Our municipal forestry workshop reseeds burnt pine forest on slopes that crews and tractors can't reach.
We need a seed-dropping multirotor drone, which we will fit out for each forestry district ourselves.

1. Volume is five a year. Aim for 6,000 euros each without batteries, with any tooling spread over the first five.
2. It carries 2.5 kg of coated pine seed (1.25 kg per litre), or at least 1 kg of bare seed (0.55 kg per litre). Seeds are up to 8 mm long.
3. It sows bare seed at about 100 g a minute, settable from 50 to 200, and stops on command. A twig in the seed must not block it without the pilot knowing.
4. It flies for 12 minutes with a full load on two of our present battery packs. Each is 84 x 200 x 72 mm, 1.5 kg, 22.2 V and 12 Ah.
5. Take-off mass is 12.5 kg at most.
6. It takes off from a truck bed 1.6 m wide. For the road it packs down by hand, without tools, into 600 x 600 mm and 650 mm of height.
7. If one motor stops, it must still land under control.
8. It survives a level landing at 2 g with a full load.
9. On the ground the seed outlet stays at least 60 mm up. In flight nothing may hang lower than the outlet, because we fly close over dead branches.
10. One person changes the seed load without tools.
11. It works in dry weather at 0 to 40 °C, in ash and dust.
12. One press by a person standing beside it must cut the drive to every rotor, whatever the autopilot does.

The designer's answer:

**What 11 kg asks of the rotors**

I budget 8.5 kg empty: airframe 4.5, packs 3.1, avionics 0.2 and seed kit 0.7. With 2.5 kg of seed that makes 11 kg, or 108 N.

The stopped motor decides the number of rotors. Six rotors within 1.6 m could swing 520 mm propellers, but to stay level and on its heading the aircraft must then also idle the rotor opposite. Four would carry 108 / 4 = 27 N each, which needs a larger motor. With eight, the seven left can balance with none above about 20 N. A stock 4114 motor with a 376 mm propeller gives 25 N, so I choose eight.

The motors stand on a 1,045 mm circle. Each leans 8° inward with its arm and 3° sideways, so that thrust helps the yaw. The closest propeller circles pass about 16 mm apart.

Full thrust is 8 x 25 = 200 N, about 1.8 times the weight. Ideal hover power is 13.5 N x 7.0 m/s = 95 W a rotor. At a figure of merit of 0.65 the shaft needs about 146 W, or 0.28 N m at 5,000 rpm, against 0.3 rated. That is too close to call on an assumed figure of merit. Full thrust takes about 0.52 N m, just above the motor's peak of 0.5. A bench run in 40 °C air must settle the first; the second needs a thrust limit or a stronger motor.

**Folding 1.4 m into 600 mm**

Fixed arms can't fit the truck's space, and arms folded upward would stand over 800 mm high. Mine fold 90° down beside the seed hopper, with the blades swung back along them. The pods then hang just over 20 mm above the ground.

Each arm is a 25 x 0.6 mm tube of 7075 aluminium. At the root's mouth, thrust bends it by 25 N x 324 mm = 8.1 N m. Over a section modulus of 274 mm³ that is 30 MPa, and the tip rises about 1.2 mm. Carbon tube would save mass, but this tube weighs only 43 g, and sawing and drilling it suits the price.

Root and pod are sintered PA12, bonded to the tube and pegged. The root turns on a 5 mm steel pin in a milled 6061 bracket, where thrust presses it against a bridge. That contact lies 22 mm above the pin and carries 25 N x 382 mm / 22 mm = 434 N. A hand lever locks the arm. Its groove is 1.5 mm off centre, so it wedges the root against the bridge, and a ball plunger keeps it shut. Two rubber washers brake the fold.

**Two thin plates as a hub**

The hub is two 1.2 mm plates of 7075, 33 mm apart. A single plate as stiff in bending would be about 20 mm thick. An arm's 9.5 N m becomes about 280 N along each plate. Brackets and ten posts tie the plates together, and the power board lies between them. Laser cutting needs no tool.

The packs lie on top, one each side, on foam and rubber. Their straps pull on rails across a service hatch. The satellite receiver stands on an 80 mm mast, just above the packs' tops, so they don't shade it. The cell alarm is taped flat behind the radio receiver, because hung on its leads it would tug at their plug.

**Legs that get out of the branches**

Fixed skids would hang 75 mm below the outlet, so both legs swing outward by 60°. Two legs with long skids need two drives, where four separate legs would need four.

A 2 g landing gives 216 N, or 108 N a leg; I size for 117 N. The foot lies 180 mm outboard of the hinge, which makes 21 N m. The link acts 26 mm from the hinge and so carries about 808 N. A servo's gears shouldn't take that. With the leg down, the crank therefore lies 6° past dead centre against a steel dowel, and a 10 mm bush takes the force. Its mean pressure is 12 MPa, but the link acts about 10 mm beside the bush's middle, so its edge may see some 110 MPa. The leg tube sees 67 MPa at its socket.

Lifting a 240 g leg takes about 0.6 N m at the hinge, or at most 0.6 x 16 / 26 = 0.37 N m at the 16 mm crank. The servo is rated at 1.0, and a spring helps it.

**Metering seed that likes to bridge**

At 100 g a minute, bare seed flows at 3 cm³ a second. A plain gate for that is only about two seeds wide, and bridges. I use a 30 mm acetal roller with six shallow flutes, 9 cm³ a turn. At about 80% filling, 25 rpm gives 100 g a minute. A brush as thick as a flute is wide wipes the roller and shuts the outlet when it stops.

The gear motor gives 0.45 N m, and 28 and 36 teeth raise that to 0.58 at the roller. If all 25 N of seed rubbed on it with a friction of 0.5, it would need 0.19 N m. On a jam the drive backs off, tries again and signals the flight controller.

**A hopper that leaves with its meter**

Hopper, funnel and meter housing are sintered PA12, because moulds for five sets a year would spoil the price. The hopper has 1.2 mm walls and holds 2.2 litres in and above the funnel. A foam ring round the funnel keeps dust from the gears, and the roller's bearings are sealed.

The hopper hangs by L-shaped slots on four studs in two cross bars. To change it, part one plug, lift a knob, slide the hopper 12 mm and lower it. Bent sheet hangers carry the bars. Because sheet is weak fore and aft, two diagonal stays brace them.

**Current, leads and the stop button**

Hover takes about 1,850 W, or 83 A from both packs. Full thrust draws about 90 A a pack, an eighth more than an 80 A fuse is rated for, so each pack has a 100 A fuse. Each arm has a 40 A fuse. The leads pass about 13 mm above the fold pin, so a 90° fold draws in 13 x π / 2 = 20 mm; the tube holds 22 mm of slack, and a rubber grip protects the controller's joints. The speed controller sits on a finned sink under its motor.

A latching button at the hub's front edge works through its own wire to every speed controller and turns off its logic supply. The autopilot has no part in it.

The propellers reach about 670 mm forward of the middle and the button lies at 136 mm, so with the rotors turning a hand would have to go in some 530 mm under them. A hand-held stop therefore works the same wire from outside. Its receiver sits on the upper plate in front of the controller tray, and is fed by the power board, not by the autopilot's regulator. It heeds only a coded press, because a false stop in flight drops the aircraft. One press closes its contact until the packs are unplugged. It is rated for 50 m in the open, ten times the 5 m or so that a person beside the aircraft needs.

**Building and servicing it**

Brackets, posts, boards and legs go on the lower plate first, then the hangers. Finished arms are pinned and plugged in before the upper plate closes. The seed carrier, hopper and packs follow, and the propellers come last, after a test. With packs and controller tray off, the hatch opens the way to plugs and fuses.

**Check against the brief**

1. Cost: not costed. Parts, work and a fifth of the tooling must be priced against 6,000 euros before release. Laser-cut plates, sawn tube, sintered plastics and stock motors serve it; the rubber bumpers need one small mould.
2. Seed: met. 2.2 litres hold 2.7 kg of coated seed by volume, with 2.5 kg rated, or 1.2 kg of bare.
3. Rate: to be tested. Twig warning: not met. The roller's 60 rpm should give about 240 g a minute, and 50 g takes about 12.5 rpm. Jam clearing and the stop on command are also to be tested. A twig across the 45 mm throat can starve the roller without loading its motor, and then no signal comes. The spout needs a seed sensor, which isn't in the model yet.
4. Flight time: to be tested. 80% of 533 Wh at 1,850 W gives 13.8 minutes.
5. Mass: 11 kg by estimate; to be weighed.
6. Size: met, about 1.40 m flying on a 1.6 m bed, and 530 x 530 x 550 mm folded, within 600 x 600 x 650.
7. Motor failure: to be tested. About 20 N a rotor is within peak thrust but above the rated torque, so it must land soon.
8. Landing: to be tested. The leg tube is lightly stressed, but the crank's bush is pressed hard at its edge.
9. Outlet: met, at 75 mm against 60. With the legs up it is the lowest point.
10. Seed change: met. The slots open at the end of the slide, so a hand must hold the hopper.
11. Heat and dust: to be tested. The motors are open. The seed drive's bridge may reach about 138 °C in 45 °C air if a jam's current lasts, against a 150 °C limit.
12. Stop: to be tested. One press on the hand-held stop should cut every arm from outside the propellers, and must be tried from every side, because the packs shade its receiver. The button does the same, but with the rotors turning a hand must reach in under the propellers to press it, so the hand-held stop comes first. A mistaken press in flight still drops the aircraft. This stays open: the sender needs a guarded key, and the workshop must say who carries it.

One more weak spot remains. Full thrust draws about 90 A a pack, which is all that the pack's plug is rated for, so it must be brief. The flight controller has to limit its length, which a heating test of the plug must set.

design.py (build123d, millimetres) builds the pieces and their assembly, and ends with product, the parts list, where each made piece names the folder of its shop programs. Its other words: bodies: what moves as one, the first standing still; joins: how the copies of a body hold; joints: a tree, each at 0 in the pose drawn; stops: copies that meet at the end of a range; loops: pins that close a linkage; couples: gears, screws, belts and cables; followers: pushed along until they touch; springs: their two ends; cables: drawn only; order: each copy with the way it comes from, and how far; show: about six seconds of the product at work; yearly: how many are made in a year; spec: the ratings, loads, sizes and flows of such a product; drives: what moves each axis; tools: tool points with their payload; balances: it walks, flies, swims or balances. Part 1 of 4:

FILE: design.py
import math
from functools import cache

from build123d import *

# +x is the aircraft's right, +y forward between the two red arms.

# Rotor layout
ARMS = 8
MOTOR_R = 1045 / 2
DIHEDRAL = 8
SIDE_TILT = 3  # leans each rotor's thrust the way that its torque yaws
RED_ARMS = (1, 2)
ROTOR_ANGLES = (65, 165, 170, 40, 145, 40, 145, 40)

# Hub
PLATE_T = 1.2
LOWER_Z = 421
HUB_GAP = 33
HUB_APOTHEM = 157.5
HUB_CORNER = 20
POST_D, POST_THREAD, POST_WEB_R, POST_WEB_T = 6, 7, 4.5, 2.5
HATCH, HATCH_TONGUE = (216, 140, 24), [(48, 13), (110, 18)]  # lays the plugs and fuses open; a tongue holds each leg's posts
STRAP_RAIL_W = 12  # each pack's straps pull on a rail across the hatch, and on two slots
SIDE_WINDOW = [(16, 29), (125, 29), (116, 54), (102, 75), (16, 75)]
END_WINDOW, WINDOW_R = [(32, 95), (84, 95), (56, 115), (32, 125)], 4
MIDDLE_WINDOW, MIDDLE_WINDOW_PITCH = (26, 34, WINDOW_R), 41
LEAD_SLOT, LEAD_SLOT_Y = (48, 24, 8), -120  # pack leads come up here
GROMMET_HOLE, LOWER_GROMMET_Y = 20, 64
TRAY_W, TRAY_L, TRAY_H, TRAY_SCREW, TRAY_SLOT_Y, TRAY_WINDOW, CLINCH_HOLE = 60, 164, 8, (20, 76), 52, (30, 56, 6), 4.2
UPPER_Z = LOWER_Z + PLATE_T + HUB_GAP
DECK_Z = UPPER_Z + PLATE_T

# Arm hinge, about its pin
FOLD_R, FOLD_ANGLE = 146, 90
FOLD_PIN_D, FOLD_PIN_GROOVE = 5, 4
BRACKET_BACK, BRACKET_FRONT, BRACKET_LOW = -13, 12, -8
BRACKET_W, BRACKET_GAP, BRIDGE_T = 45, 32, 6
BRACKET_SCREWS = [(x, y) for x in (-9.5, 7) for y in (-19.25, 19.25)]
BRACKET_THREAD, FOLD_PIN_GRIP = 6, BRACKET_W + 0.2
CHEEK_WINDOW, CHEEK_WINDOW_AT, BRIDGE_HOLE, BRIDGE_HOLE_AT = (19, 10.5, 3.5), (-0.5, 11.5), 9, (2, 10.5)
FRICTION_D, FRICTION_T, FRICTION_GAP = 11, 2, 1.6  # two rubber washers brake the fold with about 1 N m
BUFFER_L, BUFFER_T = 26, 1
KNUCKLE_R, ROOT_BLOCK, ROOT_END = 6, 27, 58
ROOT_RIB_TOP, ROOT_RIB_GAP = 16, 17
SOCKET_D, TUBE_BORE = 30, 25.3
CABLE_WAY, CABLE_WAY_RISE = 15, 3
ROOT_SCREW_X, TUBE_SCREW_L, TUBE_SCREW_HOLE, TUBE_BOSS = 46, 6, 3.1, 7
FOLD_Z = LOWER_Z + PLATE_T - BRACKET_LOW
BRACKET_TOP = BRACKET_LOW + HUB_GAP
ROOT_W = BRACKET_GAP - 2 * FRICTION_GAP

# Arm lock: groove and lug curve about a point beside the pivot, so the lever wedges the arm against its stop
LOCK_X, LOCK_ANGLE, LOCK_CAM = -2, 75, 1.5
LUG_X, LUG_D, LUG_ARC, LUG_GAP = 20, 8, 24, 0.2
LEVER_W, LEVER_L, LEVER_H, LEVER_STEP, LEVER_R = 14, 32, 17, 4, 3
LEVER_SEAT, LEVER_GROOVE, LEVER_POCKET, GROOVE_PLAY = 7.5, 9, (19, 10.5), 1.2
LOCK_POST_D, LOCK_POST_HEAD, LOCK_POST_THREAD = 6, (9, 1.5), 6
STOP_PIN_D, STOP_PIN_HOLE, STOP_PIN_L, STOP_PIN_REACH = 3, 2.97, 12, 12
# Ball plunger M4 x 9: it clicks into a 90 degree dimple in the lug, and about 10 N at the lever's tip free it
DETENT_D, DETENT_L, DETENT_BALL, DETENT_STROKE, DETENT_PRESSED, DIMPLE = 4, 9, 2.5, 0.8, 0.12, 2
LUG_TOP = BRACKET_TOP + PLATE_T + LEVER_GROOVE - LUG_GAP

# Arm
TUBE_D, TUBE_WALL, ARM_TUBE_L = 25, 0.6, 330
ARM_RISE = 10  # the tube's axis above the pin
ARM_L = (MOTOR_R - FOLD_R + ARM_RISE * math.sin(math.radians(DIHEDRAL))) / math.cos(math.radians(DIHEDRAL))
TUBE_SCREW_SEAT = TUBE_D / 2 - TUBE_WALL + TUBE_SCREW_L  # the blunt tip pegs the bonded tube, and ends flush with its bore

# Pod, about the motor's axis at the height of the tube's.
# Motor plate, spacers and heat sink are one metal cage, which holds the pod between two rubber rings.
POD_W, POD_R, POD_WALL, POD_LOW = 58, 20, 2, -8.5
POD_SOCKET, POD_SEAT, POD_SCREW_X = 60, 32, 42
POD_HOLES, POD_COLUMN, POD_SPACER, POD_SPACER_PLAY = 38, 9, (6, 20), 0.3
DAMPER_T, DAMPER_GAP, MOTOR_PLATE_T = 1.5, 1.25, 1.5
VENT, VENT_R = (7, 14), 15.5
SINK_T, FIN_DEPTH, FIN_GAP, FIN_PITCH, FIN_GAPS = 2.5, 1.5, 3, 4.2, 7
LENS_X, LENS_D, LENS_L, LENS_HEAD, LENS_HEAD_H = 17, 4, 2, 6, 2
THERMAL_T, BOARD_T = 0.5, 1.6
ESC_PLAY, ESC_SCREWS = 1, [(22.5, -11.5), (-22.5, 11.5)]
ESC_POWER, ESC_SIGNAL = (-20, -4), (-20, 5.6)  # where the leads are soldered
PHASE_X, PHASE_PITCH, PHASE_D = 8, 7, 2.3  # silicone leads of 1 mm2
PHASE_PLUG, PHASE_PLUG_AT, PHASE_PINS = (13.6, 20, 5.3), (1, 0, 7), 3.5  # MR30
PHASE_BEND, PHASE_LOOP_AT = 7, (18.5, 1.5)  # the leads' bend radius, and the middle of their loop along and above the tube's axis
ARM_LEADS, GRIP_Y, GRIP_Z, GRIP_T = (4.6, 1.4), (-3, 4), -1.5, 4  # power and signal
SLACK_START, SLACK_PITCH, SLACK_RISE, SLACK_BENDS = 70, 38, 8, 6  # 22 of slack in the tube, for the fold
TUBE_START = ARM_L - POD_SEAT - ARM_TUBE_L
SINK_Z = POD_LOW - DAMPER_GAP
POD_TOP = SINK_Z + POD_SPACER[1] - DAMPER_GAP
MOTOR_Z = SINK_Z + POD_SPACER[1] + MOTOR_PLATE_T
ESC_Z = SINK_Z + THERMAL_T

# Motor 4114: four M3 on a 25 circle below, a 4 mm pilot and two M3, 12 apart, above
MOTOR_D, MOTOR_H, MOTOR_FOOT, MOTOR_PCD, MOTOR_SHAFT, PROP_HOLES = 46, 29.5, 4, 25, 4, 12
STATOR_D, STATOR_H, STATOR_Z, STATOR_BORE, SLOTS, POLES = 41, 14, 7.5, 14, 24, 22
MOTOR_BEARINGS = (2, 18)

# Propeller
PROP_D, PROP_PITCH, BLADE_R = 376, 132, 25
YOKE_W, YOKE_T, YOKE_BLOCK, YOKE_CORNER, BLADE_GAP, STRAP_T = 13, 4, 36, 2, 4.5, 1.5
YOKE_BOSS, YOKE_HOLE, YOKE_HOLE_SPAN = (6.5, 2), 8, 26
TONGUE_W, TONGUE_T, TONGUE_L, NYLON_T, WAVE_T = 12, 3.2, 12, 0.8, 0.5
BLADE_ROWS = [(52, 21, 3.2), (70, 32, 3), (92, 34, 2.7), (130, 28, 2.1), (165, 19, 1.5), (182, 12, 1.1), (PROP_D / 2, 6, 0.8)]  # radius, chord, thickness

# Leg, about its pin
LEG_X, LEG_Z, SPLAY, LEG_LIFT = 69, 399, 25, 60
LEG_PIN_D, LEG_PIN_GROOVE, BUSH_D = 6, 5, 8
LEG_BASE_BACK, LEG_BASE_FRONT, LEG_BASE_T, LEG_BASE_W, CHEEK_GAP, CHEEK_R, CHEEK_ROOT = -12, 40, 6, 50, 33.2, 10, 5
LEG_BASE_SCREWS = [(-7, 0), (27, -8), (27, 8)]
LEG_BASE_WINDOW, LEG_BASE_WINDOW_X = (24, 29, 4.5), 10
GEAR_PLATE_SCREWS = [(-6, 19), (20, 19)]
ANCHOR, ANCHOR_SLOT, NOSE_W, NOSE_L = (37, 18.5), 4, 16, 6
LEG_SOCKET_W, LEG_SOCKET_L, LEG_SOCKET_R, LEG_SEAT, LEG_SOCKET_ROUND = 31, 55, 8.5, 13, 33
EAR_X, EAR_W, LEG_CLAMP, LEG_SLIT, SLIT_SAW, SLIT_SAW_AT = -23, 12, (-19, -47), 1.5, 40, (-30, -38)
LEG_FORK, LEG_PEG_D, LEG_PEG_Z, LEG_PEG_L = (18, -10.5), 3, -20, 30
COLLAR_AT, COLLAR_H, COLLAR_PIN_X, COLLAR_CLAMP_X, CLAMP_W, SLIT = 222, 10, 19, -17, 10, 1.2
TEE_D, TEE_DEPTH, TEE_SEAT, TEE_END = 29, 24, 11, 9
TEE_BOLT, TEE_HOLE, TEE_FLAT, TEE_SPOT, SKID_PEG_L = 27, 3.1, 27, 10, 20
SKID_D, SKID_WALL, SKID_L = 16, 1, 452
BUMPER_D, BUMPER_L, BUMPER_END, BUMPER_COLLAR, BUMPER_DIMPLE = 28, 34, 5, (21, 8), (7, 1.5)
SPRING_D, SPRING_WIRE, SPRING_COIL = 7, 0.8, 100
LEG_TOP = LOWER_Z - LEG_Z
LEG_L = (LEG_Z - BUMPER_D / 2) / math.cos(math.radians(SPLAY))
LEG_TUBE_L = LEG_L - LEG_SEAT - TEE_SEAT

# Leg drive: with the leg down, the crank lies past dead centre on its stop
HORN_R, HORN_ANGLE, CRANK_R, LINK_L, LINK_ANGLE, PAST_CENTRE = 30, 10, 16, 36, 20, 6
LINK_W, LINK_T, LINK_EYES, LINK_WASHER_T, SHOULDER_D, SHOULDER_SUNK = 11, 2.5, (5.05, 6), 1, 5, 5.9
CRANK_T, CRANK_HUB, CRANK_H, CRANK_BOSS, CRANK_END, CRANK_PIN_D, CRANK_PIN_L = 3.6, 9.95, 11.9, 15, 11, 5.95, 3.4
HORN_SEAT, SPLINE_PLAY, CRANK_STOP_REACH, CRANK_STOP_L, CRANK_PLAY = 4, 0.04, 14, 10, 0.7
GEAR_PLATE_T, CRANK_BUSH_D, CRANK_BUSH_LEAD, SPACER_D, SPACER_L = 5, 12, 0.6, 7, 11
LEG_PIN_GRIP = LEG_BASE_W + GEAR_PLATE_T + 0.2
GEAR_PLATE_OUTLINE = [(-12, LEG_TOP), (-12, -8), (28, -54), (65, -20), (65, 4), (56, LEG_TOP)]
GEAR_PLATE_SLOT, GEAR_PLATE_SLOT_AT, GEAR_PLATE_HOLE, GEAR_PLATE_HOLE_AT = (46, 13), (32, 7.5), 17, (23, -13)
# Standard servo: holes 49.5 x 10, 25-tooth spline
SERVO_L, SERVO_W, SERVO_EARS, SERVO_EAR_T, SERVO_UP, SERVO_DOWN, SERVO_AX = 40.4, 20, 54.5, 2.5, 10, 26.7, 10.1
SERVO_COLLAR, SPLINE_D, SPLINE_ROOT, SPLINE_H, SPLINE_TEETH = 1.6, 5.9, 5.4, 3.8, 25
SERVO_HOLES = [(SERVO_AX - SERVO_L / 2 + x, y) for x in (-24.75, 24.75) for y in (-5, 5)]

# Carrier
HANGER_T, HANGER_BEND, HANGER_FLANGE, HANGER_W, HANGER_STRUT = 1.5, 1.5, 16, 156, 13
HANGER_SCREW, HANGER_FOOT, HANGER_KNEE_Z = (62, 87), 112, 368
HANGER_EAR, EAR_CENTRE, EAR_HOLES = 36, (-97, 380), 20
BAR_L, BAR_H, BAR_W, BAR_T = 260, 25, 10, 1.2
STAY_X, STAY_W, STAY_TAB, STAY_END, STAY_TOP_Z = 48, 10, 8, 4.5, 412  # two stays brace the carrier fore and aft

# Hopper. Lid and box stay on the cross bars; the hopper hangs on four studs by L-shaped slots.
# To fill or empty it: part its plug, lift the lock's knob, push it to the right, and lower it.
HOPPER_Z, HOPPER_STEP_Z, HOPPER_TOP_Z, HOPPER_WALL = 106, 281, 322, 1.2
HOPPER_FOOT, HOPPER_WAIST, HOPPER_RIM = (114, 136, 10), (136, 153, 13), (142, 158, 15)  # width, length, corner
HOPPER_STEP, HOPPER_EDGE, BEAD_Z, BEAD, BAND = 4, 5, 299, 3, (1, 3)
HOPPER_PLAY, RIM_LIP, FLOOR_RIB, FLOOR_RIB_Y, DRAIN_D, DRAIN_R = 0.5, (2.5, 4), 11, 24, 5, 44
STUD_X, STUD_HEAD, STUD_PLAY, HOPPER_SLIDE, PAD = 36, (7, 4), 0.4, 12, (27, 5.4, 19)
LATCH_AT, LATCH_EAR, LATCH_BOSS, LATCH_NUT = (-79, 56), (12, 5), 14, (13, 4)
LATCH_D, LATCH_THREAD, LATCH_PIN, LATCH_TRAVEL, LATCH_HEX, LATCH_KNOB = 8, 15, 4, 4, (10, 5), (18, 17)  # index plunger M8 x 1
SPOUT_D, SPOUT_BORE, SPOUT_L = 18, 16, 31
SPOUT_FLANGE = (24, 2)
LID_T, LID_BOLT_Y, FILLER, FILLER_Y = 2, 85, (82, 26, 6), 59  # to look in and top up
FLAP_W, FLAP_L, FLAP_T, FLAP_Y, FLAP_RISE, FLAP_KNUCKLE, FLAP_EYE = 110, 36, 2, 40, 3.5, 40, 8.3
MAGNET_AT, MAGNET_SEAT = (48, 62), 6.4
BOX_W, BOX_H = 46, 52
BOX_LUG, BOX_INLET, BOX_OUTLET = 27, (0, 10), (-8, 30)
PLUG_HOLE, PLUG_BORE, MOTOR_LEAD_AT = 16, 12, (-30, 200)  # the kit's plugs pass these grommets
SEED_BOARD_W, SEED_BOARD_HOLES, SEED_BOARD_RISE = 41, 34, 5
BOX_WALL = HOPPER_WALL
LID_Z = HOPPER_TOP_Z + HOPPER_PLAY
LID_TOP = LID_Z + LID_T
NUT_SEAT = LATCH_NUT[1] + 1.5
BAR_Z = LID_Z - BAR_H / 2
BAR_Y = HOPPER_RIM[1] / 2 + HOPPER_PLAY

# Seed meter, about the roller's axis; the roller's top runs toward +x
ROLLER_D, ROLLER_L, ROLLER_HUB, FLUTES, FLUTE_W = 30, 35, 8, 6, 11  # 9 cm3 a turn: 100 g a minute at about 25 rpm
ROLLER_SHAFT_D, SHAFT_BACK, SHAFT_FRONT, CROSS_PIN_D = 6, -24, 37, 2
METER_X, METER_END, METER_LOW, METER_TOP, METER_ROOM, METER_WALL = -4, 25, -36, 32, 36, 2
METER_BORE, METER_SPIGOT, COVER_D, COVER_T, COVER_SCREWS, METER_FEET = 30.8, 30.7, 35, 3, 40, 32
METER_EAR, EAR_T, THROAT_KNEE, CHUTE_W, CHUTE_Z = (21, 26), 3, 14, 34, -16
BEARING_SEAT, BEARING_W = 13.05, 5  # a 686 bearing, bonded in
BRUSH_ANGLE, BRUSH_T, BRISTLE_L, BRUSH_BACK, BRUSH_SCREWS = 45, 11, 16, 6, 22  # as thick as a flute is wide, so the stopped roller shuts
MODULE, PINION_TEETH, WHEEL_TEETH, BACKLASH, GEAR_Y, GEAR_HUB_L, GEAR_W = 1, 28, 36, 0.15, 25.5, 5, 6
PINION_HUB, WHEEL_HUB = 10, 16
# Gear motor 25: two M3, 17 apart, 4 mm D shaft
GEAR_MOTOR_D, GEAR_MOTOR_L, GEAR_MOTOR_HOLES, GEAR_MOTOR_SHAFT, GEAR_MOTOR_FLANGE = 25, 52, 17, 4, 2.5
GUSSET_L, GUSSET_T, GUSSET_Z = 22, 2.5, 14.75
FUNNEL_TOP_Z, FUNNEL_WALL, FUNNEL_GAP, FUNNEL_SEAL = 241, 1.6, 2, (3, 4)  # its valleys slope at 47 degrees
ROLLER_Z = HOPPER_Z + HOPPER_WALL - METER_LOW
GEAR_CENTRES = MODULE * (PINION_TEETH + WHEEL_TEETH) / 2
BRUSH_REACH = ROLLER_D / 2 + BRISTLE_L + BRUSH_BACK

# Supply and avionics
PACK, PACK_X, PACK_R, PACK_VOLTS = (84, 200, 72), 78, 8, 22.2
PACK_PAD, MAT_T = (76, 186, 4), 1
PACK_WINDOW, PACK_PIPING = (52, 42, 17), 2.5
BELT_W, BELT_T, BELT_Y = 18, 1.2, 22
PDB_APOTHEM, PDB_T, PDB_HOLES, STANDOFF_L = 52, 2, 44, 8
POWER_SOCKET_AT, SIGNAL_SOCKET_AT = (43, -5.5), (47, 11)  # along and across each arm
POWER_PIN_R, POWER_PINS, POWER_PIN_HOLE = 39.5, 7.2, 2.7  # XT60PW
PACK_PADS, PACK_PAD_Y, PACK_PAD_HOLE = (-16.5, -5.5, 5.5, 16.5), -9, 4.4
PACK_FUSE, PACK_FUSE_Y = (8, 41, 12), -58
KIT_PLUG, KIT_PLUG_AT = (13, 22, 7), (-12, 42, 392)
MOTOR_PLUG, MOTOR_PLUG_AT = (8, 22, 7), (-81, -30, 300)
RIBBON_AT, AUX_Y, AUX_PITCH, STOP_SOCKET_AT = (0, 7), 20, 12.5, (2, 33)
LEG_BOARD_W, LEG_BOARD_INLET, LEG_BOARD_SERVOS = 54, (0, -20), [(19, 0), (-19, 0)]
SEED_PLUGS = [(0, 11), (0, -8)]
CONTROLLER, CONTROLLER_Y, FOAM_T = (50, 82, 16), -10, 4
RECEIVER, RECEIVER_Y, REGULATOR, REGULATOR_Y = (26, 46, 14), -108, (40, 20, 9), 112
STOP_RECEIVER, STOP_RECEIVER_Y, STOP_RECEIVER_SOCKET, STOP_SUPPLY_AT = (40, 20, 12), 95, (-10, -4, 9, 4), (-26, 0)
BUTTON_Y, GPS_Y, GPS_HOLES = 136, 120, 24
MAST_D, MAST_WALL, MAST_H, MAST_FOOT, MAST_HEAD = 13, 1.2, 80, 9, 2.5
LAMP_D, LAMP_H, RADIO = 34, 24, (34, 44, 16)
PACK_PLUG, CHECKER = (21, 11, 42), (24, 10, 46)
STRAP_RAIL_X = PACK_X - PACK[0] / 2 + PACK_R  # the rail begins under the edge of the pack's flat underside
PACK_Z = DECK_Z + PACK_PAD[2] + MAT_T
PDB_Z = LOWER_Z + PLATE_T + STANDOFF_L

PITCH = {2.5: 0.45, 3: 0.5, 4: 0.7, 7: 0.75, 8: 1}
CLEAR = {2.5: 2.9, 3: 3.4, 4: 4.5}
PIVOT_HOLE = 4.05  # runs on a 4 mm shoulder
TAPPING_PILOT = {2.2: 1.7, 2.9: 2.3, 3: 2.4}
UP = (Align.CENTER, Align.CENTER, Align.MIN)
DOWN = (Align.CENTER, Align.CENTER, Align.MAX)


def polar(r, degrees, start=(0, 0)):
    return start[0] + r * math.cos(math.radians(degrees)), start[1] + r * math.sin(math.radians(degrees))


def turned(point, degrees):
    return polar(point[1], degrees + 90, polar(point[0], degrees))


def corners(x, y):
    return [(-x, -y), (x, -y), (x, y), (-x, y)]


def arm_angle(k):
    return (k + 0.5) * 360 / ARMS


def round_hub(x, y):
    """A point beside an arm's pin, repeated at every arm."""
    return [turned((FOLD_R + x, y), arm_angle(k)) for k in range(ARMS)]


def tapped(d, depth):
    """A blind thread with its deeper core hole, at the present locations."""
    Cylinder(d / 2, depth, align=DOWN, mode=Mode.SUBTRACT)
    Cylinder((d - PITCH[d]) / 2, depth + 3 * PITCH[d], align=DOWN, mode=Mode.SUBTRACT)


def hopper_section(z, inset=0):
    share = (z - HOPPER_Z) / (HOPPER_STEP_Z - HOPPER_Z)
    w, length, r = (a + (b - a) * share for a, b in zip(HOPPER_FOOT, HOPPER_WAIST))
    return w - 2 * inset, length - 2 * inset, r - inset


STOP_PIN_AT = polar(LEVER_W / 2 + STOP_PIN_D / 2, LOCK_ANGLE + 90, polar(STOP_PIN_REACH, LOCK_ANGLE, (LOCK_X, 0)))
LUG_R, LUG_END = math.hypot(LUG_X - LOCK_X, LOCK_CAM), math.degrees(math.atan2(LOCK_CAM, LUG_X - LOCK_X))
POSTS = [(s * (LEG_X + x), s * y) for s in (1, -1) for x, y in LEG_BASE_SCREWS] + corners(*HANGER_SCREW)
HORN = polar(HORN_R, -90 - HORN_ANGLE)
CRANK_PIN = polar(LINK_L, LINK_ANGLE, HORN)
SERVO_AT = polar(CRANK_R, LINK_ANGLE + PAST_CENTRE, CRANK_PIN)
CRANK_ANGLE = LINK_ANGLE + PAST_CENTRE + 180
CRANK_FLANK = CRANK_ANGLE + math.degrees(math.acos((CRANK_BOSS - CRANK_END) / 2 / CRANK_R))
CRANK_STOP_AT = polar(CRANK_STOP_REACH, CRANK_FLANK - 90, polar((CRANK_BOSS + STOP_PIN_D) / 2, CRANK_FLANK, SERVO_AT))
LOCK_POST_L = BRIDGE_T + PLATE_T + LEVER_SEAT + WAVE_T
SPRING_LOW = turned((COLLAR_PIN_X, -COLLAR_AT), SPLAY)
SPRING_L = math.dist(SPRING_LOW, ANCHOR)
BRUSH_LOW, BRUSH_HIGH = (turned((BRUSH_REACH, s * BRUSH_T / 2), BRUSH_ANGLE) for s in (-1, 1))
THROAT_W = 2 * BRUSH_HIGH[0]


def crank_travel():
    """How far the crank turns to lift the leg."""
    horn = polar(HORN_R, LEG_LIFT - 90 - HORN_ANGLE)
    span = math.dist(horn, SERVO_AT)
    toward = math.degrees(math.atan2(SERVO_AT[1] - horn[1], SERVO_AT[0] - horn[0]))
    return LINK_ANGLE + PAST_CENTRE - toward + math.degrees(math.acos((span**2 + CRANK_R**2 - LINK_L**2) / (2 * span * CRANK_R)))


def blade_swing():
    """How far a blade swings until its tongue meets the yoke's block."""
    x, y = YOKE_BLOCK / 2 - YOKE_CORNER - BLADE_R, YOKE_W / 2 - YOKE_CORNER
    return math.degrees(math.atan2(y, x) - math.asin((TONGUE_W / 2 + YOKE_CORNER) / math.hypot(x, y)))


def flap_swing():
    """How far the flap opens until it leans on the controller's box."""
    drop = FLAP_RISE - FLAP_T
    return math.degrees(math.acos((BOX_W / 2 - FLAP_Y) / math.hypot(FLAP_L, drop)) + math.atan2(drop, FLAP_L))


# ---------------------------------------------------------------- hub


def hub_outline():
    with BuildSketch() as outline:
        RegularPolygon(HUB_APOTHEM, ARMS, major_radius=False)
        fillet(outline.vertices(), HUB_CORNER)
        with Locations(*POSTS, *[p for x, y in BRACKET_SCREWS for p in round_hub(x, y)]):
            Circle(CLEAR[3] / 2, mode=Mode.SUBTRACT)
    return outline.sketch


def four_windows(points):
    """A window in each quarter of a plate."""
    with BuildSketch() as windows:
        Polygon(*points, align=None)
        fillet(windows.vertices(), WINDOW_R)
        mirror(about=Plane.XZ)
        mirror(about=Plane.YZ)
    return windows.sketch


def hatch():
    with BuildSketch() as opening:
        RectangleRounded(*HATCH)
        with PolarLocations(0, 2):
            Polygon(*[(x, -y) for x, y in HATCH_TONGUE], *HATCH_TONGUE[::-1], align=None, mode=Mode.SUBTRACT)
        with GridLocations(2 * STRAP_RAIL_X + STRAP_RAIL_W, 0, 2, 1):
            Rectangle(STRAP_RAIL_W, HATCH[1], mode=Mode.SUBTRACT)
        fillet(opening.vertices().filter_by(lambda v: abs(v.X) < PACK_X or abs(v.Y) < HATCH_TONGUE[1][1]), 6)
    return opening.sketch


def make_lower_plate():
    with BuildPart() as plate:
        extrude(hub_outline(), PLATE_T)
        with BuildSketch():
            with PolarLocations(FOLD_R - KNUCKLE_R - BUFFER_T, ARMS, arm_angle(0)):
                RectangleRounded(30, BRACKET_GAP, 2, align=(Align.MIN, Align.CENTER))  # the folded arm stops on a buffer at the notch's end
            add([four_windows(SIDE_WINDOW), four_windows(END_WINDOW)])
            with GridLocations(MIDDLE_WINDOW_PITCH, 0, 3, 1):
                RectangleRounded(*MIDDLE_WINDOW)
            with Locations((0, LEAD_SLOT_Y)):
                RectangleRounded(*LEAD_SLOT)
            for places, d in [([(0, LOWER_GROMMET_Y)], GROMMET_HOLE), ([(0, BUTTON_Y)], 7.2), (corners(PDB_HOLES / 2, PDB_HOLES / 2), CLEAR[3])]:
                with Locations(*places):
                    Circle(d / 2)
        extrude(amount=PLATE_T, mode=Mode.SUBTRACT)
    return plate.part


def make_upper_plate():
    with BuildPart() as plate:
        extrude(hub_outline(), PLATE_T)
        with BuildSketch():
            add([hatch(), four_windows(END_WINDOW)])
            with Locations(*corners(PACK_X + (PACK[0] + BELT_T) / 2, BELT_Y)):
                SlotOverall(BELT_W + 5, 4, rotation=90)  # strap slots
            for places, d in [(round_hub(LOCK_X, 0), LOCK_POST_D + 0.4), (round_hub(*STOP_PIN_AT), CLEAR[3]), (corners(*TRAY_SCREW), CLINCH_HOLE), ([(s * GPS_HOLES / 2, GPS_Y) for s in (-1, 1)], 3.1)]:
                with Locations(*places):
                    Circle(d / 2)
        extrude(amount=PLATE_T, mode=Mode.SUBTRACT)
    return plate.part


def tray_openings():
    with BuildSketch() as openings:
        with Locations((0, TRAY_SLOT_Y)):
            RectangleRounded(*LEAD_SLOT)
        with Locations((0, CONTROLLER_Y)):
            RectangleRounded(*TRAY_WINDOW)
        with Locations(*corners(*TRAY_SCREW)):
            Circle(CLEAR[3] / 2)
    return openings.sketch


def make_tray():
    """Carries the flight controller across the hatch, and lifts off after four screws."""
    with BuildPart() as tray:
        for inset, mode in [(0, Mode.ADD), (PLATE_T, Mode.SUBTRACT)]:
            with BuildSketch(Plane.XZ) as section:
                with Locations((0, inset)):
                    Rectangle(TRAY_W - 2 * inset, TRAY_H, align=(Align.CENTER, Align.MIN))
                fillet(section.vertices().group_by(Axis.Y)[0], 2 * PLATE_T - inset)
            extrude(amount=TRAY_L / 2, both=True, mode=mode)
        extrude(tray_openings(), PLATE_T, mode=Mode.SUBTRACT)
    return tray.part


def make_post():
    with BuildPart() as post:
        Cylinder(POST_D / 2, HUB_GAP, align=UP)
        chamfer(post.edges().filter_by(GeomType.CIRCLE), 0.3)
        with Locations(Pos(0, 0, HUB_GAP), Rot(180, 0, 0)):
            tapped(3, POST_THREAD)
    return post.part


def make_post_web():
    """Ties a leg's three posts together, so that the plates take the leg's moment edgeways."""
    with BuildPart() as web:
        with BuildSketch():
            with BuildLine():
                Polyline(*LEG_BASE_SCREWS, close=True)
            trace(line_width=POST_WEB_T)
            with Locations(*LEG_BASE_SCREWS):
                Circle(POST_WEB_R)
                Circle(POST_D / 2 + 0.2, mode=Mode.SUBTRACT)
        extrude(amount=HUB_GAP - 0.5)
    return web.part


def make_hinge_bracket():
    with BuildPart() as bracket:
        with BuildSketch(Plane.XY.offset(BRACKET_LOW)):
            with Locations(((BRACKET_BACK + BRACKET_FRONT) / 2, 0)):
                RectangleRounded(BRACKET_FRONT - BRACKET_BACK, BRACKET_W, 2)
        extrude(amount=HUB_GAP)
        with Locations((0, 0, BRACKET_LOW)):
            Box(2 * BRACKET_W, BRACKET_GAP, HUB_GAP - BRIDGE_T, align=UP, mode=Mode.SUBTRACT)
        with Locations(*[at for x, y in BRACKET_SCREWS for at in (Pos(x, y, BRACKET_TOP), Pos(x, y, BRACKET_LOW) * Rot(180, 0, 0))]):
            tapped(3, BRACKET_THREAD)
        for place, d in [((LOCK_X, 0), LOCK_POST_D), (STOP_PIN_AT, STOP_PIN_HOLE), *[((BRIDGE_HOLE_AT[0], s * BRIDGE_HOLE_AT[1]), BRIDGE_HOLE) for s in (-1, 1)]]:
            with Locations((*place, BRACKET_TOP)):
                Cylinder(d / 2, BRIDGE_T, align=DOWN, mode=Mode.SUBTRACT)
        with BuildSketch(Plane.XZ), Locations(CHEEK_WINDOW_AT):
            RectangleRounded(*CHEEK_WINDOW)
        extrude(amount=BRACKET_W, both=True, mode=Mode.SUBTRACT)
        with Locations(Plane.XZ):
            Hole(FOLD_PIN_D / 2)
    return bracket.part


def make_friction_washer():
    return make_ring(FOLD_PIN_D + 0.2, FRICTION_D, FRICTION_T)


def make_fold_buffer():
    """Edge strip on the end of a notch; z = 0 is the plate's underside."""
    with BuildPart() as buffer:
        with BuildSketch(Plane.XZ), Locations((0, PLATE_T / 2)):
            with Locations((BUFFER_T, 0)):
                Rectangle(5, PLATE_T + 1.6, align=(Align.MAX, Align.CENTER))
            Rectangle(5, PLATE_T, align=(Align.MAX, Align.CENTER), mode=Mode.SUBTRACT)
        extrude(amount=BUFFER_L / 2, both=True)
    return buffer.part


def lock_arc(span, play=0):
    """The lug or its groove, about the lever's pivot. Their outer flanks meet; the play lies inside."""
    with BuildSketch() as arc, Locations((0, -LOCK_CAM)):
        SlotArc(Edge.make_circle(LUG_R - play / 2, start_angle=LUG_END - span, end_angle=LUG_END), LUG_D + play)
    return arc.sketch


def lever_groove():
    """Swings over the root's lug, and ends on it."""
    return lock_arc(2 * LUG_ARC, GROOVE_PLAY)


def make_lock_lever():
    with BuildPart() as lever:
        with BuildSketch(Plane.XY.offset(LEVER_STEP)) as outline:
            Rectangle(LEVER_L, LEVER_W, align=(Align.MIN, Align.CENTER))
            fillet(outline.vertices().group_by(Axis.X)[-1], LEVER_R)
            Circle(LEVER_W / 2)
        extrude(amount=LEVER_H - LEVER_STEP)
        chamfer(lever.edges().group_by(Axis.Z)[-1], 1)
        Cylinder(LEVER_W / 2 - 1, LEVER_STEP, align=UP)
        extrude(lever_groove(), LEVER_GROOVE, dir=(0, 0, 1), mode=Mode.SUBTRACT)
        with BuildSketch(Plane.XY.offset(LEVER_SEAT)), Locations(((LEVER_POCKET[0] - LEVER_POCKET[1]) / 2, 0)):
            SlotOverall(*LEVER_POCKET)
        extrude(amount=LEVER_H, mode=Mode.SUBTRACT)
        Hole(LOCK_POST_D / 2)
        with Locations((LUG_X - LOCK_X, 0, LEVER_H)):
            Hole(DETENT_D / 2, LEVER_H - LEVER_GROOVE)
    return lever.part


def make_detent_body():
    """The nose lies on z = 0, and the ball stands out toward +z."""
    r = DETENT_BALL / 2
    lip = 0.12 * r
    with BuildPart() as body:
        Cylinder(DETENT_D / 2, DETENT_L, align=DOWN)
        chamfer(body.edges().filter_by(GeomType.CIRCLE), 0.3)
        Cylinder(math.sqrt(r**2 - (r - DETENT_STROKE - lip) ** 2) + 0.02, lip, align=DOWN, mode=Mode.SUBTRACT)  # rolled in, keeps the ball
        with Locations((0, 0, -lip)):
            Cylinder(r + 0.05, 0.6 * DETENT_L, align=DOWN, mode=Mode.SUBTRACT)
        with Locations((0, 0, -DETENT_L)):
            Box(2 * DETENT_D, 0.6, 0.7, align=UP, mode=Mode.SUBTRACT)
    return body.part


def make_detent_ball():
    with BuildPart() as ball, Locations((0, 0, DETENT_STROKE - DETENT_BALL / 2)):
        Sphere(DETENT_BALL / 2)
    return ball.part


def make_lock_post():
    """The lever's pivot; its head bears on the underside of the bridge, at z = 0."""
    with BuildPart() as post:
        Cylinder(LOCK_POST_HEAD[0] / 2, LOCK_POST_HEAD[1], align=DOWN)
        Cylinder(LOCK_POST_D / 2 - 0.02, LOCK_POST_L, align=UP)
        chamfer(post.edges().group_by(Axis.Z)[0] + post.edges().group_by(Axis.Z)[-1], 0.3)
        with Locations((0, 0, LOCK_POST_L)):
            tapped(3, LOCK_POST_THREAD)
    return post.part


def clip_pin(d, grip, groove_d):
    """A headed pin with a groove for a DIN 6799 clip; the head's face is z = 0."""
    with BuildPart() as pin:
        Cylinder(d / 2 + 1.5, 1.5, align=UP)
        Cylinder(d / 2 - 0.02, grip + 2.75, align=DOWN)
        chamfer(pin.edges().group_by(Axis.Z)[0] + pin.edges().group_by(Axis.Z)[-1], 0.5)
        with BuildSketch(Plane.XY.offset(-grip)):
            Circle(d)
            Circle(groove_d / 2, mode=Mode.SUBTRACT)
        extrude(amount=-0.75, mode=Mode.SUBTRACT)
    return pin.part


def make_fold_pin():
    return clip_pin(FOLD_PIN_D, FOLD_PIN_GRIP, FOLD_PIN_GROOVE)


# ---------------------------------------------------------------- arm

ARM_AXIS = Rot(0, -DIHEDRAL, 0) * Pos(0, 0, ARM_RISE)
ALONG_X, ALONG_Y, FLIP = Rot(0, 90, 0), Rot(-90, 0, 0), Rot(180, 0, 0)


def make_arm_root():
    with BuildPart() as root:
        with BuildSketch(Plane.XZ):
            Polygon((0, -KNUCKLE_R), (ROOT_BLOCK - 8, -KNUCKLE_R), (ROOT_BLOCK + 2, 0), (ROOT_BLOCK - 2, ROOT_BLOCK + 1), (BRACKET_FRONT, ROOT_BLOCK + 1), (BRACKET_FRONT, ROOT_RIB_TOP), polar(KNUCKLE_R, 130), align=None)
            Circle(KNUCKLE_R)
        extrude(amount=ROOT_W / 2, both=True)
        chamfer(root.edges().group_by(Axis.Y)[0] + root.edges().group_by(Axis.Y)[-1], 0.5)
        with Locations((BRACKET_FRONT, 0, KNUCKLE_R)):
            Box(ROOT_BLOCK, ROOT_RIB_GAP, ROOT_RIB_TOP, align=(Align.MAX, Align.CENTER, Align.MIN), mode=Mode.SUBTRACT)  # the leads run between two ribs
        with Locations(ARM_AXIS * Pos(TUBE_START, 0, 0) * ALONG_X):
            Cylinder(SOCKET_D / 2, ROOT_END - TUBE_START, align=UP)
        extrude(Pos(LOCK_X, 0, LUG_TOP) * lock_arc(LUG_ARC), LUG_TOP - ROOT_BLOCK + 2, dir=(0, 0, -1))
        chamfer(root.edges().group_by(Axis.Z)[-1], 0.8)
        with Locations((LUG_X, 0, LUG_TOP)):
            Cone(0, DIMPLE / 2, DIMPLE / 2, align=DOWN, mode=Mode.SUBTRACT)
        with Locations(ARM_AXIS * Pos(ROOT_SCREW_X, 0, 0) * ALONG_Y):
            Cylinder(TUBE_BOSS / 2, 2 * TUBE_SCREW_SEAT)
            Cylinder(TAPPING_PILOT[3] / 2, 2 * TUBE_SCREW_SEAT, mode=Mode.SUBTRACT)
        with Locations(ARM_AXIS * Pos(TUBE_START, 0, 0) * ALONG_X):
            Cylinder(TUBE_BORE / 2, ROOT_END, align=UP, mode=Mode.SUBTRACT)
        with Locations(ARM_AXIS * Pos(ROOT_END, 0, 0) * ALONG_X):
            Cone(TUBE_BORE / 2 - 0.2, TUBE_BORE / 2 + 0.6, 0.8, align=DOWN, mode=Mode.SUBTRACT)
        with Locations(ARM_AXIS * Pos(TUBE_START + 1, 0, CABLE_WAY_RISE) * ALONG_X):
            Cylinder(CABLE_WAY / 2, 9, align=DOWN, mode=Mode.SUBTRACT)
        with Locations(Plane.XZ):
            Hole(FOLD_PIN_D / 2 + 0.025)
    return root.part


ARM_TUBE_HOLES = [(ROOT_SCREW_X - TUBE_START, 0), (ROOT_SCREW_X - TUBE_START, 180), (ARM_L - POD_SCREW_X - TUBE_START, SIDE_TILT), (ARM_L - POD_SCREW_X - TUBE_START, 180 - SIDE_TILT)]


def make_arm_tube():
    """Turned over, the same tube leans its pod the other way."""
    with BuildPart() as tube:
        with BuildSketch(Plane.YZ):
            Circle(TUBE_D / 2)
            Circle(TUBE_D / 2 - TUBE_WALL, mode=Mode.SUBTRACT)
        extrude(amount=ARM_TUBE_L)
        with Locations(*[Pos(x, 0, 0) * Rot(angle, 0, 0) * ALONG_Y for x, angle in ARM_TUBE_HOLES]):
            Cylinder(TUBE_SCREW_HOLE / 2, TUBE_D, align=UP, mode=Mode.SUBTRACT)
    return tube.part


def pod_room():
    with BuildSketch() as room:
        RectangleRounded(POD_W - 2 * POD_WALL, POD_W - 2 * POD_WALL, POD_R - POD_WALL)
        with GridLocations(POD_HOLES, POD_HOLES, 2, 2):
            Circle(POD_COLUMN / 2, mode=Mode.SUBTRACT)
    return room.sketch


def make_pod():
    front = POD_W / 2 + 0.5
    with BuildPart() as pod:
        with BuildSketch(Plane.XY.offset(POD_LOW)):
            RectangleRounded(POD_W, POD_W, POD_R)
            Polygon((-18, -24), (-18, 24), (-POD_SEAT - 3, 11), (-POD_SEAT - 3, -11), align=None)  # neck
        extrude(amount=POD_TOP - POD_LOW)
        with Locations(Pos(-POD_SOCKET, 0, 0) * ALONG_X):
            Cylinder(SOCKET_D / 2, POD_SOCKET - front, align=UP)
        with Locations(Pos(-POD_SCREW_X, 0, 0) * ALONG_Y):
            Cylinder(TUBE_BOSS / 2, TUBE_SCREW_SEAT, align=UP)
            Cylinder(TAPPING_PILOT[3] / 2, TUBE_SCREW_SEAT, align=UP, mode=Mode.SUBTRACT)
        extrude(Pos(0, 0, POD_LOW) * pod_room(), POD_TOP - POD_LOW, mode=Mode.SUBTRACT)
        with Locations(Pos(-POD_SOCKET, 0, 0) * ALONG_X):
            Cylinder(TUBE_BORE / 2, POD_SOCKET - POD_SEAT, align=UP, mode=Mode.SUBTRACT)
            Cone(TUBE_BORE / 2 + 0.6, TUBE_BORE / 2 - 0.2, 0.8, align=UP, mode=Mode.SUBTRACT)
            Cylinder(CABLE_WAY / 2, POD_SOCKET - 20, align=UP, mode=Mode.SUBTRACT)
        with GridLocations(POD_HOLES, POD_HOLES, 2, 2):
            Hole(POD_SPACER[0] / 2 + POD_SPACER_PLAY)
    return pod.part


def make_pod_damper():
    """Its holes are snug on the spacers, and keep them off the pod."""
    with BuildPart() as damper:
        with BuildSketch():
            RectangleRounded(POD_W, POD_W, POD_R)
            with GridLocations(POD_HOLES, POD_HOLES, 2, 2):
                Circle(POD_SPACER[0] / 2, mode=Mode.SUBTRACT)
        extrude(amount=DAMPER_T)
        extrude(pod_room(), DAMPER_T, mode=Mode.SUBTRACT)
    return damper.part


def make_cable_grip():
    """Slips over the arm's leads; the pod's bore squeezes it shut on them."""
    with BuildPart() as grip:
        with BuildSketch():
            Circle(CABLE_WAY / 2 + 0.4)
            with Locations((-GRIP_Z, GRIP_Y[0])):
                Circle(ARM_LEADS[0] / 2, mode=Mode.SUBTRACT)
                Rectangle(ARM_LEADS[1], CABLE_WAY, align=(Align.CENTER, Align.MIN), mode=Mode.SUBTRACT)
        extrude(amount=GRIP_T)
    return grip.part


def make_phase_grommet():
    """Keeps the motor's leads off the edge of their vent."""
    with BuildPart() as grommet:
        with BuildSketch():
            SlotOverall(VENT[1], VENT[0], rotation=90)
            SlotOverall(VENT[1] - 3, VENT[0] - 3, rotation=90, mode=Mode.SUBTRACT)
        extrude(amount=MOTOR_PLATE_T)
    return grommet.part


MOTOR_SCREWS = [polar(MOTOR_PCD / 2, 45 + 90 * k) for k in range(4)]


def make_motor_plate():
    with BuildPart() as plate:
        with BuildSketch():
            RectangleRounded(POD_W, POD_W, POD_R)
            Circle(4.5, mode=Mode.SUBTRACT)
            with Locations(*MOTOR_SCREWS, *corners(POD_HOLES / 2, POD_HOLES / 2)):
                Circle(CLEAR[3] / 2, mode=Mode.SUBTRACT)
            with PolarLocations(VENT_R, 4):
                SlotOverall(VENT[1], VENT[0], rotation=90, mode=Mode.SUBTRACT)
        extrude(amount=MOTOR_PLATE_T)
    return plate.part


FIN_ROWS = [FIN_PITCH * (k - FIN_GAPS // 2) for k in range(FIN_GAPS)]


def make_heat_sink():
    with BuildPart() as sink:
        with BuildSketch():
            RectangleRounded(POD_W, POD_W, POD_R)
        extrude(amount=SINK_T)
        with Locations(*[(x, 0) for x in FIN_ROWS]):
            Box(FIN_GAP, 2 * POD_W, FIN_DEPTH, align=UP, mode=Mode.SUBTRACT)
        with GridLocations(POD_HOLES, POD_HOLES, 2, 2):
            Hole(CLEAR[3] / 2)
        with Locations(*ESC_SCREWS):
            Hole(2.5 / 2)
        with Locations((LENS_X, 0)):
            Hole(LENS_D / 2)
    return sink.part


def make_lens():
    with BuildPart() as lens:
        Cylinder(LENS_HEAD / 2, LENS_HEAD_H, align=DOWN)
        chamfer(lens.edges().group_by(Axis.Z)[0], 1)
        Cylinder(LENS_D / 2 - 0.05, LENS_L, align=UP)
        chamfer(lens.edges().group_by(Axis.Z)[-1], 0.3)
    return lens.part


def esc_outline():
    inset = POD_WALL + ESC_PLAY
    with BuildSketch() as outline:
        RectangleRounded(POD_W - 2 * inset, POD_W - 2 * inset, POD_R - inset)
        with GridLocations(POD_HOLES, POD_HOLES, 2, 2):
            Circle(POD_COLUMN / 2 + ESC_PLAY / 2, mode=Mode.SUBTRACT)
        with Locations(*ESC_SCREWS):
            Circle(2.7 / 2, mode=Mode.SUBTRACT)
    return outline.sketch


def make_thermal_pad():
    with BuildPart() as pad:
        extrude(esc_outline(), THERMAL_T)
        with Locations((LENS_X, 0)):
            Hole(LENS_D / 2 + 0.5)
    return pad.part


def make_speed_controller():
    with BuildPart() as board:
        extrude(esc_outline(), BOARD_T)
    return board.part


def make_motor_base():
    with BuildPart() as base:
        with BuildSketch():
            Circle(MOTOR_D / 2 - 1)
            with PolarLocations(VENT_R, 4):
                SlotOverall(VENT[1], VENT[0], rotation=90, mode=Mode.SUBTRACT)
            with Locations(*MOTOR_SCREWS):
                Circle(1.5, mode=Mode.SUBTRACT)
        extrude(amount=MOTOR_FOOT)
        Cylinder(STATOR_BORE / 2, MOTOR_BEARINGS[1] + 4, align=UP)
        Hole(3.8)
        Cylinder(4.5, MOTOR_BEARINGS[0] + 4, align=UP, mode=Mode.SUBTRACT)
        with Locations((0, 0, MOTOR_BEARINGS[1])):
            Cylinder(4.5, 4, align=UP, mode=Mode.SUBTRACT)
    return base.part


def make_motor_stator():
    with BuildPart() as stator:
        with BuildSketch(Plane.XY.offset(STATOR_Z)):
            Circle(STATOR_D / 2 - 8)
            with PolarLocations(STATOR_D / 2 - 4.6, SLOTS):
                Rectangle(9, 2.4)
            Circle(STATOR_BORE / 2, mode=Mode.SUBTRACT)
        extrude(amount=STATOR_H)
        with BuildSketch(Plane.XY.offset(STATOR_Z - 2)):
            with PolarLocations(STATOR_D / 2 - 4.2, SLOTS):
                Rectangle(6, 3.2)  # coils
        extrude(amount=STATOR_H + 4)
    return stator.part


def make_motor_bell():
    r, top = MOTOR_D / 2, MOTOR_H - 1
    with BuildPart() as bell:
        with BuildSketch(Plane.XZ):
            Polygon((0, 0.8), (3, 0.8), (3, MOTOR_BEARINGS[0] - 0.05), (1.98, MOTOR_BEARINGS[0] - 0.05), (1.98, MOTOR_BEARINGS[1] + 4), (2.8, MOTOR_BEARINGS[1] + 4), (2.8, top - 4.5), (9, top - 4.5), (11, top - 2), (r - 1, top - 3.5),
                    (r - 1, MOTOR_FOOT + 1), (r, MOTOR_FOOT + 1), (r, top - 8.6), (r - 0.4, top - 8.3), (r, top - 8), (r, top - 2.5), (r - 2, top - 1), (10, top), (10, MOTOR_H), (1.98, MOTOR_H), (1.98, MOTOR_H + 3.6), (1.6, MOTOR_H + 4), (0, MOTOR_H + 4), align=None)
        revolve(axis=Axis.Z)
        with BuildSketch(Plane.XY.offset(STATOR_Z)):
            with PolarLocations(STATOR_D / 2 + 1, POLES):
                Rectangle(1.4, 5)  # magnets
        extrude(amount=STATOR_H)
        with BuildSketch(Plane.XY.offset(top - 4)):
            with PolarLocations(15.8, 6, 30):
                SlotOverall(11, 7.5, rotation=90)  # air windows
        extrude(amount=5, mode=Mode.SUBTRACT)
        with Locations((0, 0, MOTOR_H)), GridLocations(PROP_HOLES, 0, 2, 1):
            Hole(1.5, 7)
    return bell.part


def make_prop_yoke():
    with BuildPart() as yoke:
        with BuildSketch():
            SlotCenterToCenter(2 * BLADE_R, YOKE_W)
        extrude(amount=YOKE_T)
        with BuildSketch(Plane.XY.offset(YOKE_T)):
            RectangleRounded(YOKE_BLOCK, YOKE_W, YOKE_CORNER)  # the folded blades stop on it
        extrude(amount=BLADE_GAP)
        with GridLocations(2 * BLADE_R, 0, 2, 1):
            Cylinder(YOKE_BOSS[0] / 2, YOKE_BOSS[1], align=DOWN)  # takes the rest of the screw's thread
        Hole(MOTOR_SHAFT / 2)
        for span, d in [(PROP_HOLES, CLEAR[3]), (YOKE_HOLE_SPAN, YOKE_HOLE), (2 * BLADE_R, 3)]:
            with GridLocations(span, 0, 2, 1):
                Hole(d / 2)
    return yoke.part


def make_prop_strap():
    with BuildPart() as strap:
        with BuildSketch():
            SlotCenterToCenter(2 * BLADE_R, YOKE_W)
            for span, d in [(PROP_HOLES, CLEAR[3]), (YOKE_HOLE_SPAN, YOKE_HOLE), (2 * BLADE_R, PIVOT_HOLE)]:
                with GridLocations(span, 0, 2, 1):
                    Circle(d / 2, mode=Mode.SUBTRACT)
        extrude(amount=STRAP_T)
    return strap.part


def aerofoil(x, chord, thick, twist, lead, fullness):
    """A blade's section at x, with its nose at y = lead; fullness 1 is the even oval at the tongue."""
    wing = [(0, 0.12, -0.02), (0.1, 0.5, -0.14), (0.35, 0.8, -0.2), (0.7, 0.6, -0.12), (1, 0.1, -0.08)]
    oval = [(0, 0.2, -0.2), (0.1, 0.34, -0.34), (0.35, 0.44, -0.44), (0.7, 0.42, -0.42), (1, 0.2, -0.2)]
    rows = [[a + (b - a) * fullness for a, b in zip(p, q)] for p, q in zip(wing, oval)]
    top, low = ([Vector(x, *turned((lead - row[0] * chord, row[k] * thick), twist)) for row in rows] for k in (1, 2))
    along = [row[0] for row in rows]
    return Face(Wire([Edge.make_spline(top, parameters=along), Edge.make_line(top[-1], low[-1]), Edge.make_spline(low, parameters=along), Edge.make_line(low[0], top[0])]))

def make_ccw_blade():
    with BuildPart() as blade:
        sections = [aerofoil(TONGUE_L - 2, TONGUE_W - 1, TONGUE_T - 0.4, 0, (TONGUE_W - 1) / 2, 1), aerofoil(TONGUE_L + 5, TONGUE_W + 2, TONGUE_T - 0.2, 9, TONGUE_W / 2, 0.7)]
        sections += [aerofoil(r - BLADE_R, chord, thick, math.degrees(math.atan(PROP_PITCH / (2 * math.pi * r))), 0.38 * chord, 0) for r, chord, thick in BLADE_ROWS]
        loft(sections)
        with BuildSketch():
            Circle(TONGUE_W / 2)
            Rectangle(TONGUE_L, TONGUE_W, align=(Align.MIN, Align.CENTER))
            Circle(4.1 / 2, mode=Mode.SUBTRACT)
        extrude(amount=TONGUE_T / 2, both=True)
    return blade.part


def make_cw_blade():
    with BuildPart() as blade:
        add(make_ccw_blade())
        mirror(about=Plane.XZ, mode=Mode.REPLACE)
    return blade.part


# ---------------------------------------------------------------- legs


def make_leg_bracket():
    low = LEG_TOP - LEG_BASE_T
    with BuildPart() as bracket:
        with BuildSketch(Plane.XZ) as side:
            Polygon((LEG_BASE_BACK, -CHEEK_R), (CHEEK_R, -CHEEK_R), (CHEEK_R, low), (LEG_BASE_FRONT, low), (LEG_BASE_FRONT, LEG_TOP), (LEG_BASE_BACK, LEG_TOP), align=None)
            fillet(side.vertices().group_by(Axis.Y)[0], CHEEK_R)
            fillet(side.vertices().sort_by_distance((CHEEK_R, low))[0], CHEEK_ROOT)
        extrude(amount=LEG_BASE_W / 2, both=True)
        with Locations((0, 0, low)):
            Box(LEG_BASE_W, CHEEK_GAP, 2 * LEG_TOP, align=DOWN, mode=Mode.SUBTRACT)
        with BuildSketch(Plane.XY.offset(LEG_TOP)) as base:
            with Locations((LEG_BASE_BACK - 5, 0)):
                Rectangle(LEG_BASE_FRONT - NOSE_L - LEG_BASE_BACK + 5, LEG_BASE_W + 10, align=(Align.MIN, Align.CENTER))
                Rectangle(LEG_BASE_FRONT - LEG_BASE_BACK + 5, NOSE_W, align=(Align.MIN, Align.CENTER))
            fillet(base.vertices().sort_by_distance((LEG_BASE_FRONT - NOSE_L, 0))[:2], 2)
            with Locations((ANCHOR[0] + 5, 0)):
                SlotOverall(18, ANCHOR_SLOT, mode=Mode.SUBTRACT)  # takes the spring's eye
            with Locations((LEG_BASE_WINDOW_X, 0)):
                RectangleRounded(*LEG_BASE_WINDOW, mode=Mode.SUBTRACT)
        extrude(amount=-2 * LEG_TOP, mode=Mode.INTERSECT)
        with Locations(*[Pos(x, y, low) * FLIP for x, y in LEG_BASE_SCREWS]):
            CounterBoreHole(CLEAR[3] / 2, 3, 3)
        with Locations(*[Pos(x, s * LEG_BASE_W / 2, z) * Rot(-90 * s, 0, 0) for x, z in GEAR_PLATE_SCREWS for s in (-1, 1)]):
            tapped(3, 7)
        with Locations(Plane.XZ):
            Hole(LEG_PIN_D / 2)
            with Locations(ANCHOR):
                Hole(1)
    return bracket.part


HORN_HOLE = turned(HORN, -SPLAY)


def leg_sleeve():
    with BuildSketch() as sleeve:
        Circle(SOCKET_D / 2)
        Rectangle(-EAR_X, EAR_W, align=(Align.MAX, Align.CENTER))
        fillet(sleeve.vertices().filter_by(lambda v: EAR_X + 1 < v.X < 0), 4.5)
    return sleeve.sketch


def leg_socket_side():
    half = LEG_SOCKET_W / 2
    with BuildSketch() as side:
        Polygon((-LEG_SOCKET_R, 0), (-LEG_SOCKET_R, -3), (EAR_X, -19), (EAR_X, -LEG_SOCKET_L), (half, -LEG_SOCKET_L), (half, -10), (LEG_SOCKET_R, -3), (LEG_SOCKET_R, 0), align=None)
        fillet(side.vertices().filter_by(lambda v: -20 < v.Y < -1), 6.5)
        Circle(LEG_SOCKET_R)
    return side.sketch


def make_leg_socket():
    half = LEG_SOCKET_W / 2
    with BuildPart() as socket:
        extrude(Plane.XZ * leg_socket_side(), half, both=True)
        with BuildSketch(Plane.XY.offset(-LEG_SOCKET_L)):
            Rectangle(3 * SOCKET_D, 3 * SOCKET_D)
            add(leg_sleeve(), mode=Mode.SUBTRACT)
        extrude(amount=LEG_SOCKET_L - LEG_SOCKET_ROUND, mode=Mode.SUBTRACT)
        with Locations((0, 0, -LEG_SEAT)):
            Cylinder(TUBE_D / 2 + 0.025, LEG_SOCKET_L, align=DOWN, mode=Mode.SUBTRACT)
        with BuildSketch(Plane.XZ):
            with Locations((SLIT_SAW_AT[0], SLIT_SAW_AT[1] - SLIT_SAW / 2)):
                SlotCenterToCenter(SLIT_SAW, SLIT_SAW, rotation=90)
        extrude(amount=LEG_SLIT / 2, both=True, mode=Mode.SUBTRACT)
        with Locations((0, 0, LEG_FORK[1])):
            Box(2 * LEG_SOCKET_W, LEG_FORK[0], LEG_SOCKET_L, align=UP, mode=Mode.SUBTRACT)
        with Locations(Plane.XZ):
            Hole(BUSH_D / 2)
            with Locations((0, LEG_PEG_Z)):
                Hole(LEG_PEG_D / 2)  # a pin keeps the skid in line; the clamp takes up the play
        with Locations(Pos(LEG_CLAMP[0], 0, LEG_CLAMP[1]) * ALONG_Y):
            Cylinder(1.5, half, align=DOWN, mode=Mode.SUBTRACT)
            Cylinder(CLEAR[3] / 2, half, align=UP, mode=Mode.SUBTRACT)
            with Locations((0, 0, EAR_W / 2)):
                Cylinder(3, half, align=UP, mode=Mode.SUBTRACT)
        with Locations(*[Pos(HORN_HOLE[0], s * half, HORN_HOLE[1]) * Rot(-90 * s, 0, 0) for s in (-1, 1)]):
            CounterBoreHole(4 / 2, SHOULDER_D / 2, SHOULDER_SUNK, half)  # the link screw's shoulder is held here, clear of its neck
    return socket.part


def make_leg_pin():
    return clip_pin(LEG_PIN_D, LEG_PIN_GRIP, LEG_PIN_GROOVE)


def make_leg_tube():
    with BuildPart() as tube:
        with BuildSketch():
            Circle(TUBE_D / 2)
            Circle(TUBE_D / 2 - TUBE_WALL, mode=Mode.SUBTRACT)
        extrude(amount=LEG_TUBE_L)
        with Locations(Pos(0, 0, TEE_BOLT - TEE_SEAT) * ALONG_X):
            Cylinder(TEE_HOLE / 2, 2 * TUBE_D, mode=Mode.SUBTRACT)
        with Locations(Pos(0, 0, LEG_TUBE_L + LEG_SEAT + LEG_PEG_Z) * ALONG_Y):
            Cylinder(LEG_PEG_D / 2, 2 * TUBE_D, mode=Mode.SUBTRACT)
    return tube.part


def make_spring_collar():
    with BuildPart() as collar:
        with BuildSketch():
            Circle(SOCKET_D / 2)
            with Locations(((COLLAR_PIN_X + COLLAR_CLAMP_X) / 2, 0)):
                RectangleRounded(COLLAR_PIN_X - COLLAR_CLAMP_X + 7, CLAMP_W, 1.5)
            Circle(TUBE_D / 2 + 0.025, mode=Mode.SUBTRACT)
            Rectangle(SOCKET_D, SLIT, align=(Align.MAX, Align.CENTER), mode=Mode.SUBTRACT)
            with Locations((SOCKET_D / 2, 0)):
                Rectangle(10, 3, align=(Align.MIN, Align.CENTER), mode=Mode.SUBTRACT)  # takes the spring's eye
        extrude(amount=COLLAR_H / 2, both=True)
        with Locations(*[Pos(COLLAR_CLAMP_X, s * CLAMP_W / 2, 0) * Rot(-90 * s, 0, 0) for s in (-1, 1)]):
            Cylinder(3.1, 10, align=UP, mode=Mode.SUBTRACT)
            Cylinder(CLEAR[2.5] / 2, CLAMP_W / 2, align=DOWN, mode=Mode.SUBTRACT)
        with Locations(Pos(COLLAR_PIN_X, 0, 0) * ALONG_Y):
            Cylinder(1, SOCKET_D, mode=Mode.SUBTRACT)
    return collar.part


TEE_TOP = TEE_SEAT + TEE_DEPTH
TEE_SHOULDER = (TEE_D / 2 + 0.5, TEE_SEAT)
TEE_TANGENT = polar(TEE_END, math.degrees(math.atan2(TEE_SHOULDER[1], TEE_SHOULDER[0]) - math.acos(TEE_END / math.hypot(*TEE_SHOULDER))))


def make_tee():
    """It tapers to a thin strap under the skid, which leaves it 5 clear of the ground."""
    (x, z), (wide, high) = TEE_TANGENT, TEE_SHOULDER
    with BuildPart() as tee:
        with Locations((0, 0, -TEE_END - 1)):
            Cylinder(TEE_D / 2, TEE_END + 1 + TEE_TOP, align=UP)
        with BuildSketch(Plane.XZ):
            with BuildLine():
                ThreePointArc((-x, z), (0, -TEE_END), (x, z))
                Polyline((x, z), (wide, high), (wide, TEE_TOP), (-wide, TEE_TOP), (-wide, high), (-x, z))
            make_face()
        extrude(amount=TEE_D, both=True, mode=Mode.INTERSECT)
        with Locations((0, 0, TEE_SEAT)):
            Cylinder(TUBE_D / 2 + 0.05, TEE_DEPTH, align=UP, mode=Mode.SUBTRACT)
        chamfer(tee.edges().group_by(Axis.Z)[-1], 0.5)
        with Locations(Plane.XZ):
            Hole(SKID_D / 2 + 0.05)
        with Locations(Plane.YZ):
            Hole(LEG_PEG_D / 2)
        bolt = Pos(0, 0, TEE_BOLT) * ALONG_X
        with Locations(bolt):
            Cylinder(TEE_HOLE / 2, 2 * TEE_D, mode=Mode.SUBTRACT)
        with Locations(bolt * Pos(0, 0, TEE_FLAT / 2), bolt * FLIP * Pos(0, 0, TEE_FLAT / 2)):
            Cylinder(TEE_SPOT / 2, 5, align=UP, mode=Mode.SUBTRACT)
    return tee.part


def make_skid():
    with BuildPart() as skid:
        with BuildSketch(Plane.XZ):
            Circle(SKID_D / 2)
            Circle(SKID_D / 2 - SKID_WALL, mode=Mode.SUBTRACT)
        extrude(amount=SKID_L / 2, both=True)
        with Locations(Plane.YZ):
            Hole(LEG_PEG_D / 2)
    return skid.part
